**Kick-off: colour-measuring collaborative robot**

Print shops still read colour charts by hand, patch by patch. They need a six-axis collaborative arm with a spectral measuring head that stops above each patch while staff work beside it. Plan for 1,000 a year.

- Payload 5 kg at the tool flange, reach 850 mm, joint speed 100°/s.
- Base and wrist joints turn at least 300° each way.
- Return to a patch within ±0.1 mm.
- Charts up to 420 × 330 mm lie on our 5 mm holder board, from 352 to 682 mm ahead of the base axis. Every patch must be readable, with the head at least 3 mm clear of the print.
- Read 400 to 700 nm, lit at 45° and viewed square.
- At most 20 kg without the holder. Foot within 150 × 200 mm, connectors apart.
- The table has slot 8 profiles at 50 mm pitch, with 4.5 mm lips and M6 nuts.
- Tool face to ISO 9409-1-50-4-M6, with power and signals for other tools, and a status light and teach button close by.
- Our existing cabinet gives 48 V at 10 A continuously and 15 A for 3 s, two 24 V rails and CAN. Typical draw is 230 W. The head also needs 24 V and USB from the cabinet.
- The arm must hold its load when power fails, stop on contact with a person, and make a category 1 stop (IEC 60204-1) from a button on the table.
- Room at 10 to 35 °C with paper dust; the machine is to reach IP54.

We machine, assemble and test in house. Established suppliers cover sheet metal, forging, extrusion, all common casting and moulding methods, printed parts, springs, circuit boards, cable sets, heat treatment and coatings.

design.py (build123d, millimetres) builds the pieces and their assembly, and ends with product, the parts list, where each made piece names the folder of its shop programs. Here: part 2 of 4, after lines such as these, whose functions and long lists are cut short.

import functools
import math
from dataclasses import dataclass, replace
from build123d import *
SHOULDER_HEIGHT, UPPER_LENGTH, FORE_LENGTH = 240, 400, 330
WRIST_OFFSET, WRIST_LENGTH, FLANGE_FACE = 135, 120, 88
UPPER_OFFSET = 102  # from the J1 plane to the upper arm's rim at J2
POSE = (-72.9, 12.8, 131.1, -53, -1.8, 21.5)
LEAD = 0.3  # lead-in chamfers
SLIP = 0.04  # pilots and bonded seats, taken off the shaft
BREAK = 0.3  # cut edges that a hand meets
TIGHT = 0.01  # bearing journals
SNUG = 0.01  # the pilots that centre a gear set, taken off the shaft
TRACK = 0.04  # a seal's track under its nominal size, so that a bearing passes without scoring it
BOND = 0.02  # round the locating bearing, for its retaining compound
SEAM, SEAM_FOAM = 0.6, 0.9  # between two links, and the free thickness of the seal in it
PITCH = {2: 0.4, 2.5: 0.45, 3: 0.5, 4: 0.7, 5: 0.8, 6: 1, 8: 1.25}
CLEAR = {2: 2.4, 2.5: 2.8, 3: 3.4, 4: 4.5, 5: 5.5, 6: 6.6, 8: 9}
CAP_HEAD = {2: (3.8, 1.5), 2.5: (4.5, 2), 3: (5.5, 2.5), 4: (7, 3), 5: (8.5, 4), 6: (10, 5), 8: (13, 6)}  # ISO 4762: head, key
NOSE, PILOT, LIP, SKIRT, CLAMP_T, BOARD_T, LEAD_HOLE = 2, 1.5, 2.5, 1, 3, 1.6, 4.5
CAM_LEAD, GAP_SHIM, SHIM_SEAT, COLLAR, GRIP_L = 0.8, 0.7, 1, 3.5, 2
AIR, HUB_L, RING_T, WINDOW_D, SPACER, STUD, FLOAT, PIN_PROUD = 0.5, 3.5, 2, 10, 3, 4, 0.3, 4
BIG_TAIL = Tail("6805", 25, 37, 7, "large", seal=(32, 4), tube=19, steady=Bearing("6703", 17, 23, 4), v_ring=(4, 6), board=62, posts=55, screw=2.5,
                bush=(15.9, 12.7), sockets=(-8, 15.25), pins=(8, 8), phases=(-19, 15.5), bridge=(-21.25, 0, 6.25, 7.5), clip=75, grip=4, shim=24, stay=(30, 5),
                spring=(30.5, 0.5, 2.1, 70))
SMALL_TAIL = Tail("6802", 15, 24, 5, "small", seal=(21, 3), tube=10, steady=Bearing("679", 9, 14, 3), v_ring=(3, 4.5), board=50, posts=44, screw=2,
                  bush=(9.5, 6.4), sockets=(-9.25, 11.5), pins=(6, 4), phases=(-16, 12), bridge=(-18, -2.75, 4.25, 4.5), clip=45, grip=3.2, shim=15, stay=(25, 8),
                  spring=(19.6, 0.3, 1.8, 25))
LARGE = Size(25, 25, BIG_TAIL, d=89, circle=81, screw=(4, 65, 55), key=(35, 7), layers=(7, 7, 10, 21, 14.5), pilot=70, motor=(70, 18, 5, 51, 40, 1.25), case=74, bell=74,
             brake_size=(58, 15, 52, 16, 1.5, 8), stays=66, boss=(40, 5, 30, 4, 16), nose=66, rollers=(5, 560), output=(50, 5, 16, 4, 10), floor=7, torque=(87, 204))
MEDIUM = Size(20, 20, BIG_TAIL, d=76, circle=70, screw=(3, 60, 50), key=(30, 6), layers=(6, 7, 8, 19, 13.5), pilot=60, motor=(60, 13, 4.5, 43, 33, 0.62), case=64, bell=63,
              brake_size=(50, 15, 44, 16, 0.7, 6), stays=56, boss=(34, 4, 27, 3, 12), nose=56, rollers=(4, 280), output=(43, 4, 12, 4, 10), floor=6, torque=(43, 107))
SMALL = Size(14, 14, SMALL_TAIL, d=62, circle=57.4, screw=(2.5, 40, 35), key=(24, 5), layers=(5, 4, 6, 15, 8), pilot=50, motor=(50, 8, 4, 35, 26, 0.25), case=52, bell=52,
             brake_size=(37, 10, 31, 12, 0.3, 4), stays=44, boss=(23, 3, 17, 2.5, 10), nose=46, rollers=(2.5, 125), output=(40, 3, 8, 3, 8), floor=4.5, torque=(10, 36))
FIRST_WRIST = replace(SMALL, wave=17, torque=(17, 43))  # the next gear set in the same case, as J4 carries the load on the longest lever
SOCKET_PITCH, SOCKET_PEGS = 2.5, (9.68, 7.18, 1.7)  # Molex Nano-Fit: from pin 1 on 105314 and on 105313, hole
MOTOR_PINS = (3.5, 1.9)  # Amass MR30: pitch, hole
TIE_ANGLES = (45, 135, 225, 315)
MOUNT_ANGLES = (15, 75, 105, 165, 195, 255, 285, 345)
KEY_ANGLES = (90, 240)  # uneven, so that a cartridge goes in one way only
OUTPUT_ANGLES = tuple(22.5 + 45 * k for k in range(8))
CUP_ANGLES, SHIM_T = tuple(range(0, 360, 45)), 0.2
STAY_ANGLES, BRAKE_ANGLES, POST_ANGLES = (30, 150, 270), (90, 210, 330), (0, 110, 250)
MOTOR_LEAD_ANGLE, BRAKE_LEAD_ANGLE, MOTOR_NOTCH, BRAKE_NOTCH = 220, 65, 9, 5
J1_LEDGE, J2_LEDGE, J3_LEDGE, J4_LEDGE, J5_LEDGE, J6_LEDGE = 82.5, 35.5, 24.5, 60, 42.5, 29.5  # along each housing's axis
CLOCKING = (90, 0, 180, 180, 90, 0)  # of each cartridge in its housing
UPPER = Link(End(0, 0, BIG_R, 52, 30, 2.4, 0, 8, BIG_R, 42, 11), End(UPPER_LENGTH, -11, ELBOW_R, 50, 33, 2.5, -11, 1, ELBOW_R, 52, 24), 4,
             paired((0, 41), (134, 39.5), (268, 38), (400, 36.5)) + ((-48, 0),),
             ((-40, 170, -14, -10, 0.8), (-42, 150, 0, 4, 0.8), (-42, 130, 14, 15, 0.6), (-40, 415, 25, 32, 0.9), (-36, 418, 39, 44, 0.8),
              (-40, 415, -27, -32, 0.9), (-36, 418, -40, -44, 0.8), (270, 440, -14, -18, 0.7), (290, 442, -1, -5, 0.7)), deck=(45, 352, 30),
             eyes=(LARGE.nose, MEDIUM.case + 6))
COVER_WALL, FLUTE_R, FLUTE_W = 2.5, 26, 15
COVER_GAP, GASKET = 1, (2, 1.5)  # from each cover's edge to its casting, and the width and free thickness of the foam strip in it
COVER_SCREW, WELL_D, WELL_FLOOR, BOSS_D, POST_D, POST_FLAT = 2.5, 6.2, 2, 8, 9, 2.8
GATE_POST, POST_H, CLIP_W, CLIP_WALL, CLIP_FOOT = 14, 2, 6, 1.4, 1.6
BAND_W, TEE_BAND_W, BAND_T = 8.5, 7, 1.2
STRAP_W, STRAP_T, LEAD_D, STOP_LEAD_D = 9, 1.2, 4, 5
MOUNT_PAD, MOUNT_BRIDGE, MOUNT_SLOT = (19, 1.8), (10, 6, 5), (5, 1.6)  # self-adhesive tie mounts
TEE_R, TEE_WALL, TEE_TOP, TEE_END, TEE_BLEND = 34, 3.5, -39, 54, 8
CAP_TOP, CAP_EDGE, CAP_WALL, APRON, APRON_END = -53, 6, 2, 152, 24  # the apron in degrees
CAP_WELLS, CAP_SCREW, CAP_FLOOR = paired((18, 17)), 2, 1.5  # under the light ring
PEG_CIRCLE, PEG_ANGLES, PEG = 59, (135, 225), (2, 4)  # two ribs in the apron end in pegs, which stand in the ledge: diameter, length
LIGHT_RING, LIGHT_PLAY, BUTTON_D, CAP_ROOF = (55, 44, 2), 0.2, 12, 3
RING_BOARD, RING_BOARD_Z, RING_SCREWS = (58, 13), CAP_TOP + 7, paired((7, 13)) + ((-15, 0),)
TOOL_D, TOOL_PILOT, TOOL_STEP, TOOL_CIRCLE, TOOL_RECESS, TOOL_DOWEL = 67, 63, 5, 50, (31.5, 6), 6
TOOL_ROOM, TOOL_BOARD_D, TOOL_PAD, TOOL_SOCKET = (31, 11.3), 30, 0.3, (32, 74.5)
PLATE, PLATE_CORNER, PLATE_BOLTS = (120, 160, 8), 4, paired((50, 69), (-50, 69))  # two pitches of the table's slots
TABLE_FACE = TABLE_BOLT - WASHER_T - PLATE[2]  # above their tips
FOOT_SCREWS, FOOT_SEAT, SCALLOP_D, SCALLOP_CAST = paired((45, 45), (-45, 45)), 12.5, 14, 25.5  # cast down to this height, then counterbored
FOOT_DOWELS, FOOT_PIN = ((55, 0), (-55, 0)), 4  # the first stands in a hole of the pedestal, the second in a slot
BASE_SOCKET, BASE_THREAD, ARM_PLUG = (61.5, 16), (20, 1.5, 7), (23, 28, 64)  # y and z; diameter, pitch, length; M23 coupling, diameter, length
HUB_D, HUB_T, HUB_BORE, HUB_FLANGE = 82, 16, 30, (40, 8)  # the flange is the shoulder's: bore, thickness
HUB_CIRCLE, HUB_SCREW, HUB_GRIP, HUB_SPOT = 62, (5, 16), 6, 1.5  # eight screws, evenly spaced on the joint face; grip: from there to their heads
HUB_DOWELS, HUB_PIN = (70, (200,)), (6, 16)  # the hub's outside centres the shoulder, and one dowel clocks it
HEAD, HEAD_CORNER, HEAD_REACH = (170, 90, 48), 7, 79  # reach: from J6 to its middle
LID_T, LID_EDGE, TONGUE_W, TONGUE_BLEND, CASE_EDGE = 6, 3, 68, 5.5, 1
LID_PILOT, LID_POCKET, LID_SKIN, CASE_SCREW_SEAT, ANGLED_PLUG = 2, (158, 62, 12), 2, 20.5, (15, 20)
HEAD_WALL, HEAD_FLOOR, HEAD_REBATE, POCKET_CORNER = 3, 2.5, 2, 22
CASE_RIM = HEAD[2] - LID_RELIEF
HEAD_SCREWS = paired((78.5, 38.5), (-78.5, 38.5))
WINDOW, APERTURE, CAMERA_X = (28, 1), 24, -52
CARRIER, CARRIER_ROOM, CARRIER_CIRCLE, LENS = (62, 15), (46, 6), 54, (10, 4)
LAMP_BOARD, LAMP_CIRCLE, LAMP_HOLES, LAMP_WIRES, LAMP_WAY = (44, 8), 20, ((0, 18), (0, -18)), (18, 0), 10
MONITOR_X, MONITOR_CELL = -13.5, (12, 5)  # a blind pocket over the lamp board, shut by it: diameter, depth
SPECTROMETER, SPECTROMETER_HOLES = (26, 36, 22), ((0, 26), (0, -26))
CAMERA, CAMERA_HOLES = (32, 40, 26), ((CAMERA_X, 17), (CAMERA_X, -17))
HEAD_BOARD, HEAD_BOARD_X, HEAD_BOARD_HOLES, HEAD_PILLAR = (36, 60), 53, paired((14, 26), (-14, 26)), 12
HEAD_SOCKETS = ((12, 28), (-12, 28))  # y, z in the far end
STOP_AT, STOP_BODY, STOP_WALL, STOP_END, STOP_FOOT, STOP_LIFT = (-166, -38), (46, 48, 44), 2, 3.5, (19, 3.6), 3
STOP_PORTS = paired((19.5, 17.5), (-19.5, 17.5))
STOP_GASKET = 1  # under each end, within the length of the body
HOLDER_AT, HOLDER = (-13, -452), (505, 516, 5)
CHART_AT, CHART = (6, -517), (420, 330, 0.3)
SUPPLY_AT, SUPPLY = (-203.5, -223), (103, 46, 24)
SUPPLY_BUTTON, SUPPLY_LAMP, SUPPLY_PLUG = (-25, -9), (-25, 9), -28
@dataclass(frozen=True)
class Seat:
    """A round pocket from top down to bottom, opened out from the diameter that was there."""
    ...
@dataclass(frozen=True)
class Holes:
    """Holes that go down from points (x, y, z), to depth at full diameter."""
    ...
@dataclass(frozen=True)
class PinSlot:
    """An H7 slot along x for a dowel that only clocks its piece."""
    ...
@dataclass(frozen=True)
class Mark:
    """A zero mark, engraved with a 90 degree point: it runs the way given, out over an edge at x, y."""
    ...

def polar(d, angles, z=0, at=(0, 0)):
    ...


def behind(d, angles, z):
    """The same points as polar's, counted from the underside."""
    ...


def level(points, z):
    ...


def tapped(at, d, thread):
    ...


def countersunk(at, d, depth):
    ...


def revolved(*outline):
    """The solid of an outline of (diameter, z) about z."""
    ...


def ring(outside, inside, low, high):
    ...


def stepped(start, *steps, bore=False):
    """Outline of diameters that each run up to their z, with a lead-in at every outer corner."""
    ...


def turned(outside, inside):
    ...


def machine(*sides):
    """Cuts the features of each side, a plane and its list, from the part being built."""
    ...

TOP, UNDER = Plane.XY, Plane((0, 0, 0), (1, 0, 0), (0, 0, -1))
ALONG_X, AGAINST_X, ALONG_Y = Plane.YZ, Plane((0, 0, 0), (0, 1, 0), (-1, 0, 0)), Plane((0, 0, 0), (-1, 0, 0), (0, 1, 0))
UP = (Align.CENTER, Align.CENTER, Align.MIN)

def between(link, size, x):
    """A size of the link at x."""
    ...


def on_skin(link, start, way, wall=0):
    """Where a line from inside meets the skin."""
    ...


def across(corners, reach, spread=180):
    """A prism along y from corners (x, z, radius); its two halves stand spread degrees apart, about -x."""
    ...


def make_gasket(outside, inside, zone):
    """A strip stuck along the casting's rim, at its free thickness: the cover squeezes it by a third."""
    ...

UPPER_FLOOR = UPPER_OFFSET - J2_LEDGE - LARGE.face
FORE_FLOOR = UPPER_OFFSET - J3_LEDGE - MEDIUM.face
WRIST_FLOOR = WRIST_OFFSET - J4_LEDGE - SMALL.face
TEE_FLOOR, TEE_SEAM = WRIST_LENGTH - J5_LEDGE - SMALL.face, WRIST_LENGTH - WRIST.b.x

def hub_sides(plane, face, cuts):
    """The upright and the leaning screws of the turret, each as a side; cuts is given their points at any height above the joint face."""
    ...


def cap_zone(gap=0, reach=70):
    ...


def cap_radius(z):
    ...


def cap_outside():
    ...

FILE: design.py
def cap_ribs():
    """They stiffen the apron, and their pegs hold its far end."""
    end = J6_LEDGE - SMALL.ledge - AIR
    with BuildPart() as rib:
        with BuildSketch(Plane.XY.offset(end)):
            SlotCenterPoint((PEG_CIRCLE / 2 + 2, 0), (PEG_CIRCLE / 2, 0), PEG[0] + 0.1)
        extrude(amount=CAP_TOP - end, taper=-0.5)
    return [Rot(0, 0, angle) * rib.part for angle in PEG_ANGLES], [Pos(*p) * make_dowel(PEG[0], PEG[1] + 1) for p in polar(PEG_CIRCLE, PEG_ANGLES, end - 1)]


@functools.cache
def cap_room():
    top = CAP_TOP + CAP_ROOF
    with BuildPart() as room:
        add(revolved((0, top), (2 * (cap_radius(top) - CAP_WALL), top), (2 * (cap_radius(45) - CAP_WALL), 45), (0, 45)))
        fillet(room.edges().filter_by(GeomType.CIRCLE).sort_by(Axis.Z)[0], 2.5)
        with Locations(*CAP_WELLS):
            add(revolved((0, CAP_TOP), (7.3, CAP_TOP), (6.9, TEE_TOP + 1), (0, TEE_TOP + 1)), mode=Mode.SUBTRACT)
        with Locations(*RING_SCREWS):
            add(revolved((0, CAP_TOP), (5, CAP_TOP), (4.7, RING_BOARD_Z), (0, RING_BOARD_Z)), mode=Mode.SUBTRACT)
            add(revolved((0, top - 1.3), (1.7, top - 1.3), (1.85, RING_BOARD_Z), (0, RING_BOARD_Z)))
        for solids in cap_ribs():
            add(solids, mode=Mode.SUBTRACT)
    return room.part


def cap_reach():
    with BuildPart() as reach:
        add(cap_zone(COVER_GAP))
        add(cap_ribs()[1])
        with Locations(*CAP_WELLS):
            add(ring(BOSS_D, 0, CAP_TOP, TEE_TOP))
    return reach.part


def make_wrist_cap():
    with BuildPart() as cap:
        add(cap_outside())
        add(cap_reach(), mode=Mode.INTERSECT)
        add(cap_room(), mode=Mode.SUBTRACT)
    return cap.part


def make_cap_gasket():
    return make_gasket(*(ring(2 * (TEE_R - COVER_WALL + width), 0, CAP_TOP, TEE_END) for width in (GASKET[0], 0)), cap_zone)


def make_light_ring():
    with BuildPart() as light:
        with BuildSketch():
            Circle(LIGHT_RING[0] / 2 - LIGHT_PLAY)
            Circle(LIGHT_RING[1] / 2 + LIGHT_PLAY, mode=Mode.SUBTRACT)
        extrude(amount=LIGHT_RING[2])
    return light.part


def make_ring_board():
    with BuildPart() as board:
        add(round_board(*RING_BOARD, RING_SCREWS, 2.2))
        with BuildSketch():
            for x, y in CAP_WELLS:
                SlotCenterPoint((1.2 * x, 1.2 * y), (x, y), 8)
            with Locations(*polar(PEG_CIRCLE, PEG_ANGLES)):
                Circle(PEG[0])
        extrude(amount=BOARD_T, mode=Mode.SUBTRACT)
    return board.part


def band_outline(radius, width):
    inside = 2 * (radius - BAND_T) - 0.3  # stretched on, and caught between its rebate and the next link
    return [(2 * radius - 0.3, 0), (2 * radius + 0.1, width / 2), (2 * radius - 0.3, width)], [(inside + 0.2, 0), (inside, width / 2), (inside + 0.2, width)]


def make_band(radius, width):
    with BuildPart() as band:
        add(turned(*band_outline(radius, width)))
    return band.part


def lead_place(link, x, angle):
    """The middle of the head's two leads where they lie on a link, in degrees from the cover's crown."""
    way = Vector(0, math.sin(math.radians(angle)), -math.cos(math.radians(angle)))
    return on_skin(link, Vector(x, 0, between(link, "mid", x)), way, -LEAD_D)


@functools.cache
def mount_seat(outside, angle, z, lean):
    """On a housing's skin: z looks out of it and x along the leads."""
    place, normal = outside().find_intersection_points(Axis((0, 0, z), polar(2, [angle])[0]))[-1]
    return Plane(place, Vector(0, 0, 1) - normal * normal.Z, normal).location * Rot(0, 0, lean)


def make_tie_mount(outside, place):
    """Its pad bends to the housing that it sticks on, and the tie passes under its bridge."""
    wall = mount_seat(outside, *place).inverse() * outside()
    with BuildPart() as mount:
        Cylinder(MOUNT_PAD[0] / 2, 2 * MOUNT_BRIDGE[2])
        add(Pos(0, 0, MOUNT_PAD[1]) * wall, mode=Mode.INTERSECT)
        Box(*MOUNT_BRIDGE, align=UP)
        fillet(mount.edges().group_by(Axis.Z)[-1].filter_by(Axis.Y), 1)
        with Locations((0, 0, MOUNT_PAD[1] + 0.1)):
            Box(MOUNT_SLOT[0], MOUNT_PAD[0], MOUNT_SLOT[1], align=UP, mode=Mode.SUBTRACT)
        add(Pos(0, 0, 0.05) * wall, mode=Mode.SUBTRACT)
    return mount.part


def make_strap(link, x, angle):
    """A hook-and-loop strap, drawn tight round the link and the leads."""
    middle, leads = Vector(x, 0, between(link, "mid", x)), lead_place(link, x, angle)
    ways = [Vector(0, math.cos(k * math.pi / 90), math.sin(k * math.pi / 90)) for k in range(180)]
    held = [on_skin(link, middle, way) for way in ways] + [leads + way * LEAD_D for way in ways]
    touch = [max((p - middle).dot(way) for p in held) for way in ways]

    def loop(proud):
        reach = [min((t + proud) / way.dot(n) for n, t in zip(ways, touch) if way.dot(n) > 0.5) for way in ways[::3]]
        return Wire([Edge.make_spline([middle + way * r - Vector(STRAP_W / 2, 0, 0) for way, r in zip(ways[::3], reach)], periodic=True)])

    with BuildPart() as strap:
        extrude(Face(loop(STRAP_T + 0.1), [loop(0.1)]), STRAP_W, dir=(1, 0, 0))
        if link is UPPER:  # buckle
            way = Vector(0, math.cos(0.2), math.sin(0.2))
            with Locations(Location(on_skin(link, middle, way, -STRAP_T - 0.8), (22, 0, 0))):
                Box(STRAP_W + 2, 2.4, 9)
                with Locations((0, 1.2, 0)):
                    Box(STRAP_W / 2, 1.2, 1.2, mode=Mode.SUBTRACT)
    return strap.part


# ================================================================ joint cartridges: made pieces
def through_holes(size, z, depth, angles=MOUNT_ANGLES, ties=TIE_ANGLES):
    return Holes(polar(size.circle, sorted(angles), z) + polar(size.ties, ties, z), CLEAR[size.screw[0]], depth + 0.5)


def key_holes(size, z, depth):
    return Holes(polar(size.circle, KEY_ANGLES, z), size.screw[0], depth + 1.2, reamed=True)


def motor_case_outline(s):
    t = s.tail
    return (stepped(s.back, (s.skirt - SLIP, s.back + LIP), (s.case, 0), (s.d - SLIP, s.plate)),
            stepped(s.back, (t.shaft + 4, s.back + 1), (t.race, s.wall), (s.motor[0] - 1.6, s.stack), (s.motor[0] + SLIP, s.plate), bore=True))


def motor_case_cuts(s):
    t = s.tail
    return [(TOP, [through_holes(s, s.plate, s.plate, ties=()), tapped(polar(s.ties, TIE_ANGLES, s.plate), s.screw[0], s.plate + 1.5), key_holes(s, s.plate, s.plate)]),
            (UNDER, [tapped(behind(s.stays, STAY_ANGLES, s.back), t.screw, t.stay[1]), tapped(behind(s.brake_size[2], BRAKE_ANGLES, s.back), t.screw, STUD + 1),
                     Holes(behind(s.leads, [MOTOR_LEAD_ANGLE], s.back), LEAD_HOLE, t.width + 2.5)])]


def make_motor_case(size):
    with BuildPart() as case:
        add(turned(*motor_case_outline(size)))
        machine(*motor_case_cuts(size))
    return case.part


def adapter_plate_outline(s):
    t = s.tail
    return (stepped(s.front, (s.motor[0], s.plate), (s.d - 0.2, s.spline + LIP)),
            stepped(s.front, (t.race + BOND, s.front + t.width), (t.seal[0], s.seal + t.seal[1]), (t.shaft + 2, s.spline - 0.1), (s.pilot, s.spline + LIP), bore=True))


def adapter_plate_cuts(s):
    return [(TOP, [through_holes(s, s.spline + LIP, s.layers[1] + LIP), key_holes(s, s.spline + LIP, s.layers[1] + LIP)])]


def make_adapter_plate(size):
    with BuildPart() as plate:
        add(turned(*adapter_plate_outline(size)))
        machine(*adapter_plate_cuts(size))
    return plate.part


def gear_case_outline(s):
    return stepped(s.gear, (s.d - 0.2, s.roller)), stepped(s.gear, (s.pilot, s.roller), bore=True)  # one bore centres spline and output bearing


def gear_case_cuts(s):
    return [(TOP, [through_holes(s, s.roller, s.layers[3], MOUNT_ANGLES + KEY_ANGLES)])]


def make_gear_case(size):
    with BuildPart() as case:
        add(turned(*gear_case_outline(size)))
        machine(*gear_case_cuts(size))
    return case.part


def journals(s):
    return (s.back + 0.5, s.wall), (s.front, s.front + s.tail.width)


def drive_flats(s):
    """Diameter and width of the shaft's two flatted ends, and where each lies."""
    return s.tail.shaft - 0.5, s.tail.shaft - 1.8, ((s.hub, s.back + 0.5), (s.spline + 0.5, s.gear))


def rotor_steps(s):
    """Each diameter of the shaft, the z at which it ends, and whether it is ground after hardening."""
    t, (rear, front), magnets = s.tail, journals(s), s.stack + s.motor[1] + 2
    flatted, journal = drive_flats(s)[0] - SLIP, t.shaft + TIGHT
    return [(t.shaft - 2 - SNUG, s.hub, True), (flatted, rear[0], True), (journal, rear[1], True), (t.shaft + 2.6, s.stack - 2, False),
            (s.motor[4] - SLIP, magnets, True), (s.motor[4] + 2, magnets + 1.5, False), (t.shaft + 2.6, front[0], False), (journal, front[1], True),
            (t.shaft - TRACK, s.spline + 0.5, True), (flatted, s.gear, True)]


def rotor_shaft_outline(s, grinding=0):
    return (stepped(s.hub - HUB_L, *((round(d + grinding, 1) if grinding and ground else d, z) for d, z, ground in rotor_steps(s))),
            stepped(s.hub - HUB_L, (s.tail.tube + 1, s.gear), bore=True))


def make_rotor_shaft(size):
    d, width, spans = drive_flats(size)
    with BuildPart() as shaft:
        add(turned(*rotor_shaft_outline(size)))
        for low, high in spans:
            with Locations((0, width / 2 + 1, low), (0, -width / 2 - 1, low)):
                Box(d, 2, high - low, align=UP, mode=Mode.SUBTRACT)
    return shaft.part


def gap_shim(s):
    """Where the shims lie, from the output track to the tube's shoulder."""
    low = s.rings + RING_T - SHIM_SEAT
    return low, low + GAP_SHIM


def cable_tube_outline(s):
    """Drawn tube, turned at the rear for encoder ring and bearing, and in front for clamp ring and output bearing."""
    t, start, end = s.tail, s.steady - AIR, s.face - AIR
    return stepped(start, (t.steady.shaft + TIGHT, gap_shim(s)[1]), (t.tube, clamp_face(s)), (t.steady.shaft - SNUG, end)), stepped(start, (t.bore, end), bore=True)


def make_cable_tube(size):
    with BuildPart() as tube:
        add(turned(*cable_tube_outline(size)))
    return tube.part


def tail_plate_outline(s):
    """A cup: its bearing seat, its pilot and the end of its skirt are turned in one set-up."""
    return stepped(s.steady, (s.bell, s.back + LIP)), stepped(s.steady, (s.tail.steady.race, s.rings - AIR), (s.skirt, s.back + LIP), bore=True)


def tail_plate_cuts(s):
    """The reader's window, two notches for leads, and the holes for its own screws and the board's."""
    t, thick = s.tail, s.tail.steady.width
    openings = behind(t.tracks, [0], s.steady) + behind(s.bell - WINDOW_D / 2, (MOTOR_LEAD_ANGLE, BRAKE_LEAD_ANGLE), s.steady)
    return [(UNDER, [*(Seat(WINDOW_D, z, z - thick - 0.5, at=(x, y)) for x, y, z in openings), countersunk(behind(s.stays, STAY_ANGLES, s.steady), t.screw, thick + 0.3),
                     tapped(behind(t.posts, POST_ANGLES, s.steady), t.screw, thick + 1.5)])]


def make_tail_plate(size):
    """Carries the tube's bearing and the drive board, and takes the bridge's heat to the case."""
    with BuildPart() as plate:
        add(turned(*tail_plate_outline(size)))
        machine(*tail_plate_cuts(size))
    return plate.part


def clamp_face(s):
    return s.roller - SHIM_T - s.boss[1] - CLAMP_T


def clamp_ring_outline(s):
    z = clamp_face(s)
    return stepped(z, (s.boss[0], z + CLAMP_T)), stepped(z, (s.tail.steady.shaft + SLIP, z + CLAMP_T), bore=True)


def clamp_ring_cuts(s):
    return [(TOP, [Holes(polar(s.boss[2], CUP_ANGLES, clamp_face(s) + CLAMP_T), CLEAR[s.boss[3]], CLAMP_T + 0.3)])]


def make_clamp_ring(size):
    with BuildPart() as clamp:
        add(turned(*clamp_ring_outline(size)))
        machine(*clamp_ring_cuts(size))
    return clamp.part


def round_board(outside, inside, holes=(), screw=2):
    with BuildPart() as board:
        with BuildSketch():
            Circle(outside / 2)
            if inside:
                Circle(inside / 2, mode=Mode.SUBTRACT)
                with Locations(*holes):
                    Circle(screw / 2 + 0.1, mode=Mode.SUBTRACT)
        extrude(amount=BOARD_T)
    return board.part


def make_drive_board(tail):
    (x, y), (u, v), (bus_pegs, motor_pegs, peg) = tail.sockets, tail.phases, SOCKET_PEGS
    with BuildPart() as board:
        add(round_board(tail.board, tail.bush[0], polar(tail.posts, POST_ANGLES), tail.screw))
        with Locations(*behind(tail.board - 2, [MOTOR_LEAD_ANGLE], 0)):
            Hole(MOTOR_NOTCH / 2)
        for side, row in zip((-1, 1), tail.rows):
            with Locations((x + bus_pegs, side * y)), GridLocations(0, row, 1, 2):
                Hole(peg / 2)
        if tail is BIG_TAIL:
            with Locations((u, -v)), GridLocations(MOTOR_PINS[0], 0, 3, 1):
                Hole(MOTOR_PINS[1] / 2)
            with Locations(*behind(tail.board - 2, [BRAKE_LEAD_ANGLE], 0)):
                Hole(BRAKE_NOTCH / 2)
        else:
            with Locations((u, motor_pegs - v)), GridLocations(2 * SOCKET_PITCH, 0, 2, 1):
                Hole(peg / 2)
    return board.part


# ================================================================ joint cartridges: bought units
def make_stator(s):
    outside, length, _, bore = s.motor[:4]
    with BuildPart() as stack:
        with BuildSketch(Plane.XY.offset(s.stack)):
            Circle(outside / 2)
            Circle(bore / 2, mode=Mode.SUBTRACT)
            with PolarLocations(bore / 2, 18):
                Rectangle(2.4, 1.2, mode=Mode.SUBTRACT)
        extrude(amount=length)
    return stack.part


def make_winding(s):
    """The coil ends on one face of the stack."""
    outside, _, tall, bore = s.motor[:4]
    with BuildPart() as coils:
        add(revolved((bore + 2.6, 0), (outside - 4, 0), (outside - 4, tall - 1.2), (outside - 6.4, tall), (bore + 5, tall), (bore + 2.6, tall - 1.2)))
        with BuildSketch(Plane.XY.offset(1)):
            with PolarLocations((outside + bore) / 4, 18, 10):
                Rectangle(14, 0.9)
        extrude(amount=tall, mode=Mode.SUBTRACT)
    return coils.part


def make_magnet_rotor(s):
    with BuildPart() as rotor:
        with BuildSketch(Plane.XY.offset(s.stack - 2)):
            Circle(s.motor[3] / 2 - 0.6)
            Circle(s.motor[4] / 2, mode=Mode.SUBTRACT)
            with PolarLocations(s.motor[3] / 2, 20):
                Rectangle(5, 0.5, mode=Mode.SUBTRACT)
        extrude(amount=s.motor[1] + 4)
    return rotor.part


def flatted_bore(s):
    d, width, _ = drive_flats(s)
    return ring(d, 0, -99, 99) & Solid.make_box(d + 2, width + 0.1, 200, Plane((-d / 2 - 1, -(width + 0.1) / 2, -100)))


def make_wave_generator(s):
    # cam and cup are drawn round, and cup and ring without teeth
    low, d, ball = s.spline + 0.5, s.pitch - 1.8, 0.07 * s.pitch
    with BuildPart() as plug:
        add(ring(d, 0, low, s.gear))
        chamfer(plug.edges().filter_by(GeomType.CIRCLE).sort_by(Axis.Z)[-1], CAM_LEAD)  # more than the cam's lift, so that it opens the cup
        add(ring(0.82 * s.pitch + 0.8 * ball, 0.82 * s.pitch - 0.8 * ball, (low + s.gear) / 2, s.gear), mode=Mode.SUBTRACT)
        with Locations((0, 0, (low + s.gear) / 2 + 0.3)):
            with PolarLocations(0.41 * s.pitch, 23):
                Sphere(ball / 2)
        add(flatted_bore(s), mode=Mode.SUBTRACT)
    return plug.part


def o_ring_groove(s, z):
    """Round the foot of a pilot, in the face at z."""
    return ring(s.pilot + 2.7, s.pilot - SNUG, z - 0.8, z + 0.8)


def make_circular_spline(s):
    with BuildPart() as spline:
        add(turned(stepped(s.spline, (s.pilot - SNUG, s.spline + LIP), (s.d - 0.2, s.gear), (s.pilot - SNUG, s.gear + LIP)),
                   stepped(s.spline, (s.pitch, s.gear), (s.pilot - 4, s.gear + LIP), bore=True)))
        add([o_ring_groove(s, s.spline + LIP), o_ring_groove(s, s.gear)], mode=Mode.SUBTRACT)
        machine((TOP, [through_holes(s, s.gear, s.layers[2]), key_holes(s, s.gear, s.layers[2])]))
    return spline.part


def make_flexspline(s):
    d, z, (boss, height, circle, thread, _), bore = s.pitch - 0.2, s.roller - SHIM_T, s.boss, s.tail.spigot
    with BuildPart() as cup:
        add(revolved((bore, z), (boss, z), (boss, z - 0.6), (d - 3, z - 0.6), (d, z - 2), (d, s.spline + 0.5), (d - 1.4 + 2 * LEAD, s.spline + 0.5),
                     (d - 1.4, s.spline + 0.5 + LEAD), (d - 1.4, z - 2.3), (d - 3.6, z - 1.3), (boss, z - 1.3), (boss, z - height), (bore, z - height)))
        machine((TOP, [Holes(polar(circle, CUP_ANGLES, z), CLEAR[thread], height)]))
    return cup.part


def make_friction_shim(s):
    """Raises the friction under the cup to 0.5, so that its eight screws carry twice the peak torque."""
    with BuildPart() as shim:
        add(ring(s.boss[0], s.tail.spigot + 0.4, s.roller - SHIM_T, s.roller))
        machine((TOP, [Holes(polar(s.boss[2], CUP_ANGLES, s.roller), CLEAR[s.boss[3]], SHIM_T + 0.3)]))
    return shim.part


def make_v_ring(t):
    """Stretched 1 over the cable tube, its lip pressed 0.5 on the wave generator: no grease passes through the rotor shaft."""
    height, width = t.v_ring
    bore, outside = t.tube - 1, t.tube - 1 + 2 * height
    return revolved((outside, -0.5), (outside, 0.5), (bore + height, 0.38 * width), (outside, 0.45 * width), (outside, width),
                    (bore, width), (bore, 0.35 * width), (outside - 1.6, -0.5))


def roller_track(s, play=0):
    """The room of the crossed rollers; they are drawn as one ring with the outer ring"""
    z, reach = (s.roller + s.heads) / 2, s.rollers[0] / math.sqrt(2) - play
    return revolved((s.nose - 2 * reach, z), (s.nose, z - reach), (s.nose + 2 * reach, z), (s.nose, z + reach))


def make_roller_outer(s):
    nose = s.circle - CAP_HEAD[s.screw[0]][0] - 0.6
    with BuildPart() as outer:
        add(turned(stepped(s.roller - LIP, (s.pilot - SNUG, s.roller), (s.d - 0.2, s.heads), (nose, s.face - NOSE)), stepped(s.roller - LIP, (s.nose + 0.1, s.face - NOSE), bore=True)))
        add(roller_track(s, 0.07))
        add(o_ring_groove(s, s.roller), mode=Mode.SUBTRACT)
        machine((TOP, [through_holes(s, s.heads, s.layers[4])]))
    return outer.part


def roller_threads(s):
    """Size and both ends of each tapped hole in the output bearing."""
    circle, thread, length = s.output[:3]
    deep = s.boss[4] - s.boss[1] - CLAMP_T + 1.5
    return ([(thread, p, (*p[:2], s.face + s.floor - length - 1)) for p in polar(circle, OUTPUT_ANGLES, s.face)]
            + [(s.boss[3], p, (*p[:2], s.roller + deep)) for p in polar(s.boss[2], CUP_ANGLES, s.roller)])


def plain_threads(threads):
    return [Solid.make_cylinder(d / 2, (Vector(b) - Vector(a)).length, Plane(a, z_dir=Vector(b) - Vector(a))) for d, a, b in threads]


def make_roller_inner(s):
    t, start = s.tail, s.roller - s.boss[1]
    with BuildPart() as inner:
        add(turned(stepped(start, (t.spigot - SNUG, s.roller), (s.nose - SLIP, s.face)), stepped(start, (t.steady.shaft, s.face), bore=True)))
        add(roller_track(s), mode=Mode.SUBTRACT)
        add(plain_threads(roller_threads(s)), mode=Mode.SUBTRACT)
        machine((TOP, [Holes(polar(s.output[0], [0], s.face), s.output[3], s.output[4] - PIN_PROUD, flat=True)]))
    return inner.part


def raceway(t, play=0):
    """Where the inner ring meets the balls, cage and shields, which are drawn with the outer ring."""
    d, middle = t.shaft + 0.32 * (t.race - t.shaft) + play, t.width / 2
    return [(d, 3 * play), (d, middle - 1), (d - 1, middle), (d, middle + 1), (d, t.width - 3 * play)]


def make_bearing_inner(t):
    return turned(raceway(t), [(t.shaft, 0), (t.shaft, t.width)])


def make_bearing_outer(t):
    shield = t.race - 0.3 * (t.race - t.shaft)
    return turned(stepped(0, (t.race, t.width)), [(shield, 0), (shield, 0.3), *raceway(t, 0.1), (shield, t.width - 0.3), (shield, t.width)])


def make_lip_seal(t):
    outside, w = t.seal
    return revolved((t.shaft + 1.5, 0), (outside, 0), (outside, w), (outside - 2, w), (outside - 2, 1.2), (t.shaft + 2.6, 1.2), (t.shaft + 1.4, w - 0.4), (t.shaft - TRACK, w - 0.4), (t.shaft - TRACK, w - 1))


def make_wave_spring(t):
    """Three waves, at their fitted height of 1."""
    bore, strip = t.spring[:2]
    with BuildPart() as spring:
        add(ring(t.race - 0.4, bore, 0, 1))
        for z, start in ((0, 0), (1, 60)):
            with Locations((0, 0, z)):
                with PolarLocations(t.race / 2, 3, start):
                    Box(t.race / 3, 0.4 * t.race, 2 * (1 - strip), mode=Mode.SUBTRACT)
    return spring.part


def brake_heads(s):
    return behind(s.brake_size[2], BRAKE_ANGLES, s.back + STUD - s.brake_size[3])


def make_brake(s):
    t, (outside, length, circle, screw) = s.tail, s.brake_size[:4]
    with BuildPart() as body:
        add(ring(outside, t.shaft + 3.4, s.brake, s.back))
        add(ring(circle - 4, 0, s.back - 3.6, s.back - 1.5), mode=Mode.SUBTRACT)
        add(ring(outside + 1, outside - 1, s.back - 5.3, s.back - 5), mode=Mode.SUBTRACT)  # between armature and coil
        machine((UNDER, [Holes(behind(circle, BRAKE_ANGLES, s.brake), CAP_HEAD[t.screw][0] + 0.3, length + STUD - screw, flat=True), Holes(brake_heads(s), CLEAR[t.screw], length)]))
    return body.part


def make_brake_disc(s):
    """Slides on the shaft's flats between its shoulder and the encoder's hub, so that both linings bite."""
    with BuildPart() as disc:
        add(ring(s.tail.shaft + 2.6, 0, s.hub + FLOAT, journals(s)[0][0] - FLOAT))
        add(ring(s.brake_size[2] - 5, 0, s.back - 3.5, s.back - 1.6))
        add(flatted_bore(s), mode=Mode.SUBTRACT)
    return disc.part


def track_thread(t):
    z = RING_T + AIR + HUB_L / 2
    return 2, (t.tracks / 2 + 3.5, 0, z), (t.shaft / 2 - 1.5, 0, z)

def make_motor_track(t):
    outside, web = t.tracks + 7, RING_T + AIR
    with BuildPart() as track:
        add(turned(stepped(0, (outside, web + HUB_L)), stepped(0, (t.tracks + 0.5, web), (t.shaft - 2, web + HUB_L), bore=True)))
        add(plain_threads([track_thread(t)]), mode=Mode.SUBTRACT)
    return track.part


def make_output_track(t):
    """Bonded on the tube, on shims that are picked by depth gauge for an air gap within 0.05; its collar stops the bearing."""
    collar, outside, bore, seat = t.steady.shaft + 1.6, t.tracks - 0.5, t.steady.shaft + SLIP, RING_T - SHIM_SEAT
    return turned([(collar, -AIR), (collar, 0), (outside, 0), (outside, RING_T)], [*stepped(-AIR, (bore, seat), bore=True), (t.shim + 0.4, seat), (t.shim + 0.4, RING_T)])


def make_reader(t):
    """Soldered under the drive board, it reads both tracks through the tail plate's window."""
    with BuildPart() as reader:
        with Locations((t.tracks / 2, 0, 0)):
            Box(7, 6, SPACER + t.steady.width, align=UP)
        chamfer(reader.edges().filter_by(Axis.Z), 1)
    return reader.part


def make_heat_pad(t):
    """As squeezed between the tail plate and the bridge's six switches, which are 1 high."""
    with BuildPart() as pad:
        Box(2 * t.bridge[3] - 1, 3 * t.bridge[2] - 1, SPACER - 1, align=UP)
    return pad.part


def make_bush(t):
    """Snaps into the drive board, and keeps the bus on the axis and off the end of the turning tube."""
    hole, bore = t.bush
    with BuildPart() as bush:
        add(revolved((bore, -1.5), (hole - 0.6, -1.5), (hole + 0.6, 0), (hole, 0), (hole, BOARD_T), (hole + 2.4, BOARD_T), (hole + 2.4, BOARD_T + COLLAR), (bore, BOARD_T + COLLAR)))
        fillet(bush.edges().filter_by(GeomType.CIRCLE).group_by(Axis.Z)[-1].sort_by(SortBy.RADIUS)[0], 2)
    return bush.part


def make_grommet(t):
    """Only its head grips the bus, outside the tube's front end, so the whole length of the tube takes the twist."""
    head = t.bore + 1.6
    return revolved((t.bore - 2.4, -6), (t.bore - 0.6, -6), (t.bore + 0.3, -5), (t.bore + 0.3, 0), (head, 0), (head, GRIP_L),
                    (t.grip + 1, GRIP_L), (t.grip, GRIP_L - 0.5), (t.grip, -0.5), (t.bore - 2.4, -0.5))


def make_seam_seal(size, radius):
    return ring(2 * radius - 1.4, size.d + 0.6, SEAM - SEAM_FOAM, SEAM)  # squeezed by a third between the links' faces


# ================================================================ base and tool end
def hub_outline():
    z = LARGE.face
    return stepped(z - PILOT, (HUB_D - SLIP, HUB_TOP)), stepped(z - PILOT, (LARGE.nose, z), (HUB_BORE, HUB_TOP), bore=True)


HUB_TOP = LARGE.face + HUB_T
HUB_THREADS = hub_sides(TOP, HUB_TOP, lambda at: [Holes(at(HUB_SPOT), HUB_SCREW[0] + 1, 2 * HUB_SPOT, flat=True), tapped(at(-HUB_SPOT), HUB_SCREW[0], HUB_SCREW[1] - HUB_GRIP)])
HUB_CUTS = [(UNDER, [PinSlot((LARGE.output[0] / 2, 0), LARGE.output[3], -LARGE.face, -LARGE.face - PIN_PROUD - 1)]),
            (TOP, [Holes(polar(LARGE.output[0], OUTPUT_ANGLES, HUB_TOP), 9, HUB_T - LARGE.floor, flat=True),
                   Holes(polar(LARGE.output[0], OUTPUT_ANGLES, LARGE.face + LARGE.floor), CLEAR[5], LARGE.floor + 0.3),
                   Holes(polar(*HUB_DOWELS, HUB_TOP), HUB_PIN[0], HUB_PIN[1] / 2 + 0.6, reamed=True), *HUB_THREADS[0][1]]),
            HUB_THREADS[1]]


def make_turret_hub():
    with BuildPart() as hub:
        add(turned(*hub_outline()))
        machine(*HUB_CUTS)
    return hub.part


PLATE_CUTS = [(TOP, [Holes(level(PLATE_BOLTS, PLATE[2]), CLEAR[6], PLATE[2] + 0.5), tapped(level(FOOT_SCREWS, PLATE[2]), 8, PLATE[2] + 2.5),
                     Holes(level(FOOT_DOWELS, PLATE[2]), FOOT_PIN, PLATE[2] + 2, reamed=True)])]


def make_base_plate():
    with BuildPart() as plate:
        with BuildSketch():
            RectangleRounded(*PLATE[:2], PLATE_CORNER)
        extrude(amount=PLATE[2])
        chamfer(plate.edges().filter_by(Plane.XY), BREAK)
        machine(*PLATE_CUTS)
    return plate.part


TOOL_FLOOR = J6_LEDGE + SMALL.face
TOOL_ANGLES = (45, 135, 225, 315)


def tool_flange_outline():
    """Outside, and the two blind insides."""
    start, room = TEE_END + SEAM, TOOL_FLOOR + TOOL_ROOM[1]
    rear = stepped(start, (SMALL.d + 1, TOOL_FLOOR - PILOT), (SMALL.nose, TOOL_FLOOR), (TOOL_ROOM[0], room), bore=True)[:-2]
    recess = stepped(FLANGE_FACE - TOOL_RECESS[1], (TOOL_RECESS[0], FLANGE_FACE), bore=True)[2:]
    web = [(TOOL_ROOM[0], room), (0, room), (0, FLANGE_FACE - TOOL_RECESS[1]), (TOOL_RECESS[0], FLANGE_FACE - TOOL_RECESS[1])]
    return stepped(start, (TOOL_D, FLANGE_FACE - TOOL_STEP), (TOOL_PILOT - SLIP, FLANGE_FACE)), rear + web + recess


TOOL_CUTS = [
    (TOP, [Holes(polar(SMALL.output[0], OUTPUT_ANGLES, FLANGE_FACE), 6, FLANGE_FACE - TOOL_FLOOR - SMALL.floor, flat=True),
           Holes(polar(SMALL.output[0], OUTPUT_ANGLES, TOOL_FLOOR + SMALL.floor), CLEAR[3], SMALL.floor + 0.3),
           tapped(polar(TOOL_CIRCLE, TOOL_ANGLES, FLANGE_FACE), 6, 12), Holes(polar(TOOL_CIRCLE, [180], FLANGE_FACE), TOOL_DOWEL, 7.2, reamed=True)]),
    (UNDER, [Holes(polar(SMALL.output[0], [90], -TOOL_FLOOR), SMALL.output[3], 5.4, reamed=True)]),
    (ALONG_X, [Seat(12, TOOL_D / 2, TOOL_SOCKET[0], at=(0, TOOL_SOCKET[1])), Holes(((0, TOOL_SOCKET[1], TOOL_SOCKET[0]),), 8, 17.5, 7, fine=0.5),
               Mark((0, TEE_END + SEAM), TOOL_D / 2, (0, -1))])]


def make_tool_flange():
    with BuildPart() as flange:
        add(turned(*tool_flange_outline()))
        machine(*TOOL_CUTS)
    return flange.part


def make_tool_board():
    return round_board(TOOL_BOARD_D, 0)


# ================================================================ measuring head
CARRIER_ANGLES = (45, 135, 225, 315)
PILLAR_PLACES = tuple((HEAD_BOARD_X + x, y) for x, y in HEAD_BOARD_HOLES)
FLOOR_SCREWS = polar(CARRIER_CIRCLE, CARRIER_ANGLES) + level(CAMERA_HOLES + PILLAR_PLACES, 0)
REBATE = (HEAD[0] - 4, HEAD[1] - 4, HEAD_CORNER - 1.5)
POCKET = (HEAD[0] - 2 * HEAD_WALL, HEAD[1] - 2 * HEAD_WALL, POCKET_CORNER)
CASE_CUTS = [
    (TOP, [*(Seat(WINDOW[0] + 0.2, HEAD_FLOOR, HEAD_FLOOR - WINDOW[1], at=(x, 0)) for x in (0, CAMERA_X)),
           *(Seat(APERTURE, HEAD_FLOOR - WINDOW[1], -0.5, at=(x, 0)) for x in (0, CAMERA_X)),
           Holes(level(HEAD_SCREWS, HEAD[2] - HEAD_REBATE), CLEAR[3], HEAD[2] - HEAD_REBATE - CASE_SCREW_SEAT + 0.5)]),
    (UNDER, [countersunk(FLOOR_SCREWS, 3, HEAD_FLOOR + 0.3), Holes(level(HEAD_SCREWS, 0), 6, CASE_SCREW_SEAT, flat=True)]),
    (ALONG_X, [Holes(level(HEAD_SOCKETS, HEAD[0] / 2), 8, 7, 5.5, fine=0.5)])]


def make_head_case():
    with BuildPart() as case:
        with BuildSketch():
            RectangleRounded(*HEAD[:2], HEAD_CORNER)
        extrude(amount=CASE_RIM)
        chamfer(case.edges().group_by(Axis.Z)[0], CASE_EDGE)
        chamfer(case.edges().group_by(Axis.Z)[-1], BREAK)
        for sizes, depth in ((REBATE, HEAD_REBATE), (POCKET, HEAD[2] - HEAD_FLOOR)):
            with BuildSketch(Plane.XY.offset(HEAD[2])):
                RectangleRounded(*sizes)
            extrude(amount=-depth, mode=Mode.SUBTRACT)
        machine(*CASE_CUTS)
    return case.part


def lid_outline():
    with BuildSketch() as outline:
        RectangleRounded(*HEAD[:2], HEAD_CORNER)
        SlotCenterPoint((0, HEAD_REACH / 2), (0, HEAD_REACH), TONGUE_W)
        fillet([v for v in outline.vertices() if abs(abs(v.X) - TONGUE_W / 2) + abs(v.Y - HEAD[1] / 2) < 0.01], TONGUE_BLEND)
    return outline.sketch


LID_SPIGOT = (REBATE[0] - 0.2, REBATE[1] - 0.2, REBATE[2])
LID_CUTS = [(UNDER, [tapped(level(HEAD_SCREWS, HEAD_REBATE), 3, 5.4), countersunk(polar(TOOL_CIRCLE, TOOL_ANGLES, 0, (0, -HEAD_REACH)), 6, LID_T + 0.3),
                     Holes(polar(TOOL_CIRCLE, [90], 0, (0, -HEAD_REACH)), TOOL_DOWEL, LID_T + 1.2, reamed=True)])]


def make_head_lid():
    with BuildPart() as lid:
        extrude(lid_outline(), LID_T)
        chamfer(lid.edges().group_by(Axis.Z)[-1], LID_EDGE)
        chamfer(lid.edges().group_by(Axis.Z)[0], BREAK)
        with BuildSketch():
            RectangleRounded(*LID_SPIGOT)
        extrude(amount=-HEAD_REBATE)
        with BuildSketch(Plane.XY.offset(LID_T - LID_SKIN)):
            RectangleRounded(*LID_POCKET)
        extrude(amount=-LID_T, mode=Mode.SUBTRACT)
        with Locations((0, HEAD_REACH, LID_T)):  # pilot in the flange's recess
            Cylinder((TOOL_RECESS[0] - SLIP) / 2, LID_PILOT, align=UP)
        chamfer(lid.edges().group_by(Axis.Z)[-1], 0.5)
        machine(*LID_CUTS)
    return lid.part


def carrier_outline():
    return (stepped(0, CARRIER), stepped(0, CARRIER_ROOM, (LENS[0] + SLIP, CARRIER[1]), bore=True))


CARRIER_CUTS = [(TOP, [tapped(level(SPECTROMETER_HOLES, CARRIER[1]), 3, 7), Holes(level([LAMP_WIRES], CARRIER[1]), LAMP_WAY, CARRIER[1] - CARRIER_ROOM[1] + 0.3)]),
                (UNDER, [tapped(polar(CARRIER_CIRCLE, CARRIER_ANGLES), 3, 7), tapped(level(LAMP_HOLES, -CARRIER_ROOM[1]), 2, 5.5),
                         Holes(((MONITOR_X, 0, -CARRIER_ROOM[1]),), *MONITOR_CELL, flat=True)])]


def make_optics_carrier():
    with BuildPart() as carrier:
        add(turned(*carrier_outline()))
        machine(*CARRIER_CUTS)
    return carrier.part


def make_lamp_board():
    return round_board(*LAMP_BOARD, LAMP_HOLES)


def make_head_board():
    with BuildPart() as board:
        with BuildSketch():
            Rectangle(*HEAD_BOARD)
            with Locations(*HEAD_BOARD_HOLES):
                Circle(1.6, mode=Mode.SUBTRACT)
        extrude(amount=BOARD_T)
    return board.part


def make_spectrometer():
    with BuildPart() as unit:
        Box(*SPECTROMETER, align=UP)
        fillet(unit.edges().filter_by(Axis.Z), 2)
        with BuildSketch():
            SlotCenterPoint((0, 0), SPECTROMETER_HOLES[0], 9)
            with Locations(*SPECTROMETER_HOLES):
                Circle(CLEAR[3] / 2, mode=Mode.SUBTRACT)
        extrude(amount=2)
        add(ring(*LENS, CARRIER_ROOM[1] - CARRIER[1] + 0.5, 0))  # pickup tube
    return unit.part


CAMERA_THREADS = [(3, (0, y, 0), (0, y, 7)) for _, y in CAMERA_HOLES]


def make_camera():
    with BuildPart() as unit:
        Box(*CAMERA, align=UP)
        fillet(unit.edges().filter_by(Axis.Z), 2)
        add([revolved((0, 4), (14, 4), (14, 2), (18, 2), (24, 0), (0, 0)), *plain_threads(CAMERA_THREADS)], mode=Mode.SUBTRACT)
    return unit.part


# ================================================================ stop box and sample holder
def stop_section():
    """The extruded body across x, with a screw port in each corner."""
    with BuildSketch() as section:
        RectangleRounded(*STOP_BODY[1:], 4)
        RectangleRounded(STOP_BODY[1] - 2 * STOP_WALL, STOP_BODY[2] - 2 * STOP_WALL, 2, mode=Mode.SUBTRACT)
        with Locations(*STOP_PORTS):
            Circle(3.4)
            Circle(1.25, mode=Mode.SUBTRACT)
        with Locations(*[(side * STOP_BODY[1] / 2, STOP_BODY[2] / 2 - 9) for side in (1, -1)]):
            Circle(0.5, mode=Mode.SUBTRACT)
    return section.sketch


STOP_CUTS = [(TOP, [Holes(((0, 0, STOP_BODY[2] / 2),), 16.2, STOP_WALL + 0.5)])]


def make_stop_body():
    with BuildPart() as body:
        extrude(Plane.YZ * stop_section(), STOP_BODY[0] / 2 - STOP_GASKET, both=True)
        machine(*STOP_CUTS)
    return body.part


def make_stop_gasket():
    """Covers the body's end face, and goes round each screw port."""
    with BuildPart() as gasket:
        extrude(stop_section(), STOP_GASKET, dir=(0, 0, 1))
        with Locations(*STOP_PORTS):
            Hole(1.6)
    return gasket.part


def make_stop_end():
    """End plate with its foot; z points away from the body."""
    wide, low, (reach, thick) = STOP_BODY[1] + 2, -STOP_BODY[2] / 2 - STOP_LIFT, STOP_FOOT
    with BuildPart() as end:
        with BuildSketch() as plate:
            with Locations((0, low - 1)):
                Rectangle(wide, STOP_BODY[2] + STOP_LIFT + 2, align=(Align.CENTER, Align.MIN))
            fillet(plate.vertices().group_by(Axis.Y)[-1], 5)
        extrude(amount=STOP_END + reach, taper=0.7)
        split(bisect_by=Plane.ZX.offset(low))  # the sole
        with BuildSketch(Plane.YZ) as relief:
            Polygon((low + thick, STOP_END), (40, STOP_END), (40, 40), (low + thick - 0.6, 40), align=None)
            fillet(relief.vertices().sort_by_distance((low, 0))[0], 1.2)
        extrude(amount=wide, both=True, mode=Mode.SUBTRACT)
        add(across([(-wide / 2 - 0.5, -1, 0), (wide / 2 + 0.5, -1, 0), (wide / 2 + 0.5, STOP_END + reach - 1, 6), (3, STOP_END + reach - 1, 0), (2.7, 10, 2.5),
                    (-2.7, 10, 2.5), (-3, STOP_END + reach - 1, 0), (-wide / 2 - 0.5, STOP_END + reach - 1, 6)], 50), mode=Mode.INTERSECT)
        add(revolved((0, 0), (12.2, 0), (12.4, STOP_END), (0, STOP_END)), mode=Mode.SUBTRACT)
        with Locations(*STOP_PORTS):
            add(revolved((0, 0), (3.2, 0), (3.3, 1.8), (6.2, 1.8), (6.4, STOP_END + 1.5), (0, STOP_END + 1.5)), mode=Mode.SUBTRACT)
    return end.part


def make_stop_switch():
    with BuildPart() as switch:
        add(revolved((0, -9.5), (16, -9.5), (16, 0), (40, 0), (40, 1), (24, 1.5), (23, 10), (13.4, 10), (13.4, 3), (0, 3)))
        with Locations((0, 0, -24)):
            Box(11, 11, 14.5, align=UP)
            with GridLocations(6, 6, 2, 2):
                Box(2.8, 0.5, 8)
    return switch.part


def make_stop_mushroom():
    with BuildPart() as head:
        add(revolved((0, 7), (13.2, 7), (13.2, 14), (24, 14), (24, 10), (26, 10), (26, 15), (30, 16), (30, 24), (0, 25.5)))
        fillet(head.edges().filter_by(GeomType.CIRCLE).sort_by(Axis.Z)[-1], 4)
    return head.part


def make_holder_board():
    with BuildPart() as board:
        with BuildSketch():
            RectangleRounded(*HOLDER[:2], 4)
        extrude(amount=HOLDER[2])
    return board.part


def make_chart():
    with BuildPart() as chart:
        with BuildSketch():
            Rectangle(*CHART[:2])
        extrude(amount=CHART[2])
    return chart.part


def make_holder_supply():
    with BuildPart() as unit:
        Box(*SUPPLY, align=UP)
        fillet(unit.edges().filter_by(Axis.Z), 3)
        fillet(unit.edges().group_by(Axis.Z)[-1], 1.5)
        for at, d in ((SUPPLY_BUTTON, 8), (SUPPLY_LAMP, 4)):
            with Locations((*at, SUPPLY[2])):
                Cylinder(d / 2, d / 5, align=UP)
        with Locations((SUPPLY_PLUG, SUPPLY[1] / 2, 12)):  # supply plug
            Cylinder(5, 14, rotation=(-90, 0, 0), align=UP)
    return unit.part


# ================================================================ standard parts
def hexagon(flats, low, high):
    return Solid.extrude(Face(Wire.make_polygon(polar(flats / math.cos(math.pi / 6), range(30, 390, 60), low))), (0, 0, high - low))


def make_screw(standard, d, length):
    shank = [(0, -length), (0.76 * d, -length), (d, 0.12 * d - length)]
    with BuildPart() as screw:
        if standard == "ISO4762":
            head, key = CAP_HEAD[d]
            add(revolved(*shank, (d, 0), (head, 0), (head, 0.9 * d), (head - 0.2 * d, d), (0, d)))
            add(hexagon(key, 0.45 * d, d), mode=Mode.SUBTRACT)
        elif standard == "ISO10642":
            add(revolved(*shank, (d, -0.62 * d), (2.24 * d, 0), (0, 0)))
            add(hexagon(2 * d / 3, -0.4 * d, 0), mode=Mode.SUBTRACT)
        elif standard == "ISO4017":
            add([revolved(*shank, (d, 0), (0, 0)), hexagon(10, 0, 4)])
        elif standard == "ISO4026":
            add(revolved(*shank, (d, 0), (0, 0)))
            add(hexagon(0.45 * d, -0.75 * d, 0), mode=Mode.SUBTRACT)
        else:
            head, high = {2.2: (4, 1.6), 2.9: (5.6, 2.2)}[d]
            add(revolved(*shank, (d, 0), (head, 0), (head, 0.64 * high), (0.64 * head, high), (0, high)))
            add(hexagon(0.7 * d, 0.45 * high, high), mode=Mode.SUBTRACT)
    return screw.part


def make_dowel(d, length):
    return turned(stepped(0, (d, length)), [(0, 0), (0, length)])


def make_pillar(d, length):
    with BuildPart() as pillar:
        add(hexagon(2 * d - 0.5, 0, length))
        add(ring(d, 0, 0, length), mode=Mode.SUBTRACT)
    return pillar.part


def make_nut(d, flats, height):
    return hexagon(flats, 0, height) - ring(d, 0, 0, height)


def make_socket(thread, shank, flats, nose):
    """A round panel socket: its thread points to -z."""
    with BuildPart() as socket:
        add([ring(thread, 0, -shank, 0), hexagon(flats, 0, 2.5), ring(nose, nose - 2, 2.5, 8)])
    return socket.part


def make_plug(nose, d, length):
    """Goes over a socket's nose; both have the panel at z = 0."""
    return revolved((nose, 3), (d, 3), (d, 13), (d - 2, 13), (d - 2, 14), (d - 1, 14), (d - 1, 0.6 * length), (0.7 * d, 0.7 * length),
                    (0.5 * d, length), (0, length), (0, 8), (nose, 8))


def make_angled_plug():
    with BuildPart() as plug:
        add(revolved((8, 3), (10.5, 3), (10.5, 10), (9.5, 10), (9.5, ANGLED_PLUG[0] + 5), (0, ANGLED_PLUG[0] + 5), (0, 8), (8, 8)))
        add(Pos(0, 0, ANGLED_PLUG[0]) * (ALONG_X * revolved((0, 0), (8.5, 0), (8.5, 10), (6, ANGLED_PLUG[1]), (0, ANGLED_PLUG[1]))))
    return plug.part


def make_gland():
    with BuildPart() as gland:
        add([revolved((0, -8), (12, -8), (12, 4), (15, 4), (15, 11), (10, 15), (0, 15)), hexagon(15, 0, 3)])
        Hole(STOP_LEAD_D / 2)
    return gland.part


def make_blank_plug():
    with BuildPart() as plug:
        add(revolved((0, -8), (12, -8), (12, 0), (15, 0), (14, 1.5), (0, 1.5)))
        with Locations((0, 0, 0.5)):
            Box(9, 1.2, 2, align=UP, mode=Mode.SUBTRACT)
    return plug.part


def make_teach_button():
    return revolved((0, -9), (BUTTON_D - 2, -9), (BUTTON_D - 2, 0), (BUTTON_D + 1, 0), (BUTTON_D, 1.2), (9, 1.2), (9, 0.7), (8, 0.7), (8, 1.3), (0, 1.3))


def make_cable_clip(t):
    with BuildPart() as clip:
        Cylinder(CLIP_W / 2, CLIP_FOOT, align=UP)
        Box(CLIP_W, t.loop[0], CLIP_FOOT, align=(Align.CENTER, Align.MIN, Align.MIN))
        with Locations((0, *t.loop)):
            Cylinder(t.loop[1] - 0.1, CLIP_W, rotation=(0, 90, 0))
            Cylinder(t.grip / 2, CLIP_W, rotation=(0, 90, 0), mode=Mode.SUBTRACT)
        Hole(CLEAR[COVER_SCREW] / 2)
    return clip.part


def frame(origin, x, z):
    return Plane(origin, x, z).location


def point(at, *p):
    return [round(v, 3) for v in (at * Pos(*p)).position]


def toward(at, *v):
    return [round(c, 6) for c in (at * Pos(*v)).position - at.position]


FLIP = Rot(180, 0, 0)
AT_TABLE = Pos(0, 0, TABLE_FACE)
AT_PEDESTAL = AT_TABLE * Pos(0, 0, PLATE[2])
TURRET = AT_PEDESTAL * Pos(0, 0, SHOULDER_HEIGHT) * Rot(0, 0, POSE[0])
LIFT = TURRET * Rot(0, POSE[1], 0)
BEND = LIFT * Pos(0, 0, UPPER_LENGTH) * Rot(0, POSE[2], 0)
NOD = BEND * Pos(0, -WRIST_OFFSET, FORE_LENGTH) * Rot(0, POSE[3], 0)
AT_SHOULDER = TURRET * frame((0, 0, 0), (0, 0, -1), (0, -1, 0))
AT_UPPER = LIFT * frame((0, -UPPER_OFFSET, 0), (0, 0, 1), (0, 1, 0))
AT_FORE = BEND * frame((0, 0, 0), (0, 0, 1), (0, -1, 0))
AT_WRIST = NOD * frame((0, 0, 0), (0, 0, 1), (0, 1, 0))
AT_TEE = NOD * Pos(0, 0, WRIST_LENGTH) * Rot(0, 0, POSE[4]) * Rot(0, 90, 0)
AT_TOOL = AT_TEE * Rot(0, 0, POSE[5])
AT_LID = AT_TOOL * frame((-HEAD_REACH, 0, FLANGE_FACE + LID_T), (0, 1, 0), (0, 0, -1))
AT_HEAD = AT_LID * Pos(0, 0, -HEAD[2])
AT_STOP = AT_TABLE * Pos(*STOP_AT, STOP_BODY[2] / 2 + STOP_LIFT)
AT_BASE_SOCKET = AT_PEDESTAL * ALONG_Y.location * Pos(0, BASE_SOCKET[1], BASE_SOCKET[0])
AT_TOOL_SOCKET = AT_TOOL * ALONG_X.location * Pos(0, TOOL_SOCKET[1], TOOL_SOCKET[0])
AT_TOOL_BOARD = AT_TOOL * Pos(0, 0, TOOL_FLOOR + TOOL_ROOM[1] - TOOL_PAD) * FLIP
AT_BUTTON = AT_TEE * Pos(0, 0, CAP_TOP) * FLIP
AT_HEAD_SOCKETS = [AT_HEAD * ALONG_X.location * Pos(*p, HEAD[0] / 2) * Rot(0, 0, 35) for p in HEAD_SOCKETS]
HEAD_PORTS = tuple(zip(("Supply", "Data"), (3, 4), AT_HEAD_SOCKETS))  # their pins differ, so 24 V can't be plugged into the USB
LINKS = ("base", "shoulder", "upper arm", "forearm", "wrist 1", "wrist 2", "tool")
HOUSINGS = ("Pedestal", "Shoulder", "Upper arm", "Forearm", "Wrist elbow", "Wrist tee")
CARTRIDGES = (  # size, where its case lies, and where its output lies
    (LARGE, AT_PEDESTAL * Pos(0, 0, J1_LEDGE) * Rot(0, 0, CLOCKING[0]), AT_SHOULDER * frame((SHOULDER_HEIGHT - J1_LEDGE, 0, 0), (0, 1, 0), (-1, 0, 0))),
    (LARGE, AT_SHOULDER * Pos(0, 0, J2_LEDGE) * Rot(0, 0, CLOCKING[1]), AT_UPPER * Pos(0, 0, UPPER_FLOOR + LARGE.face) * FLIP),
    (MEDIUM, AT_UPPER * Pos(UPPER_LENGTH, 0, J3_LEDGE) * Rot(0, 0, CLOCKING[2]), AT_FORE * Pos(0, 0, FORE_FLOOR + MEDIUM.face) * FLIP),
    (FIRST_WRIST, AT_FORE * Pos(FORE_LENGTH, 0, J4_LEDGE) * Rot(0, 0, CLOCKING[3]), AT_WRIST * Pos(0, 0, WRIST_FLOOR + SMALL.face) * FLIP),
    (SMALL, AT_WRIST * ALONG_X.location * Pos(0, 0, J5_LEDGE) * Rot(0, 0, CLOCKING[4]), AT_TEE * ALONG_X.location * Pos(0, 0, TEE_FLOOR + SMALL.face) * FLIP),
    (SMALL, AT_TEE * Pos(0, 0, J6_LEDGE) * Rot(0, 0, CLOCKING[5]), AT_TOOL * Pos(0, 0, J6_LEDGE) * Rot(0, 0, -90)))

# ================================================================ layout: copies, bodies, joins and order
PIECES, SOLIDS, PLACES, JOINS, ORDER = {}, {}, {}, [], []
HELD = {}  # the copies that grip the bus, in each joint and along each link
BODIES = {name: [] for name in LINKS}
WHITE, BLUE = "#e9e6dc paint", "#4a6c9b paint"
ALUMINIUM, CAST = "aluminium 6061-T6", "aluminium A356"  # the castings are heat treated to T6 before they are milled; no step lists it


def put(name, make, body, places, entry):
    """Adds copies of a piece to a body, and gives their names."""
    if name not in PIECES:
        PIECES[name], SOLIDS[name], PLACES[name] = entry, make(), []
    names = [f"{name}-{len(PLACES[name]) + k + 1}" for k in range(len(places))]
    PLACES[name] += places
    BODIES.setdefault(body, []).extend(names)
    return names


def made(name, make, body, at, material, finish, folder=None, cuts=()):
    entry = {"folder": folder or name.lower().replace(" ", "_"), "material": material, "finish": finish}
    threads = [thread(c.d, point(plane.location, *p), point(plane.location, p[0], p[1], p[2] - c.thread), pitch=c.pitch)
               for plane, side in cuts for c in side if getattr(c, "thread", 0) for p in c.at]
    return put(name, make, body, [at], entry | ({"threads": threads} if threads else {}))[0]


def bought(name, make, body, at, sold_as, material=None, finish=None, grams=None, **more):
    entry = {"bought": sold_as, **({"material": material, "finish": finish, "grams": grams} if material else {}), **more}
    return put(name, make, body, at, entry) if isinstance(at, list) else put(name, make, body, [at], entry)[0]


def screws(d, length, body, at, points, standard="ISO4762"):
    """Screws whose heads look along the frame's z: cap screws 12.9, countersunk 10.9, set with medium threadlocker except at the covers.
    In aluminium they are tightened as class 8.8, in N m: M2 0.3, M2.5 0.7, M3 1.2, M4 2.8, M5 5.5, M6 9.5. On a nylon clip: M2 0.06, M2.5 0.15."""
    name = {"ISO4762": "Cap screw", "ISO10642": "Countersunk screw", "ISO4026": "Set screw"}[standard]
    return bought(f"{name} M{d}x{length}", lambda: make_screw(standard, d, length), body, [at * Pos(*p) for p in points], f"{standard} M{d}x{length}")


def dowels(d, length, body, at, points):
    return bought(f"Dowel {d}x{length}", lambda: make_dowel(d, length), body, [at * Pos(*p) for p in points], f"ISO2338 {d}x{length}")


def clips(t, body, seats):
    return bought("Cable clip" + f" {t.name}" * (t is not SMALL_TAIL), lambda: make_cable_clip(t), body, seats, f"nylon P-clip {t.grip}", "PA6", "black plastic", 0.3)


def thread(d, start, end, male=False, pitch=None):
    return {"male": male, "d": d, "pitch": pitch or PITCH[d], "from": list(start), "to": list(end)}


def step(copies, at=None, travel=0, way=(0, 0, 1)):
    return {"put": [copies] if isinstance(copies, str) else list(copies), **({"from": toward(at, *way), "travel": travel} if travel else {})}


def group(name, *steps):
    return {"group": name, "steps": list(steps)}


BACK = (0, 0, -1)
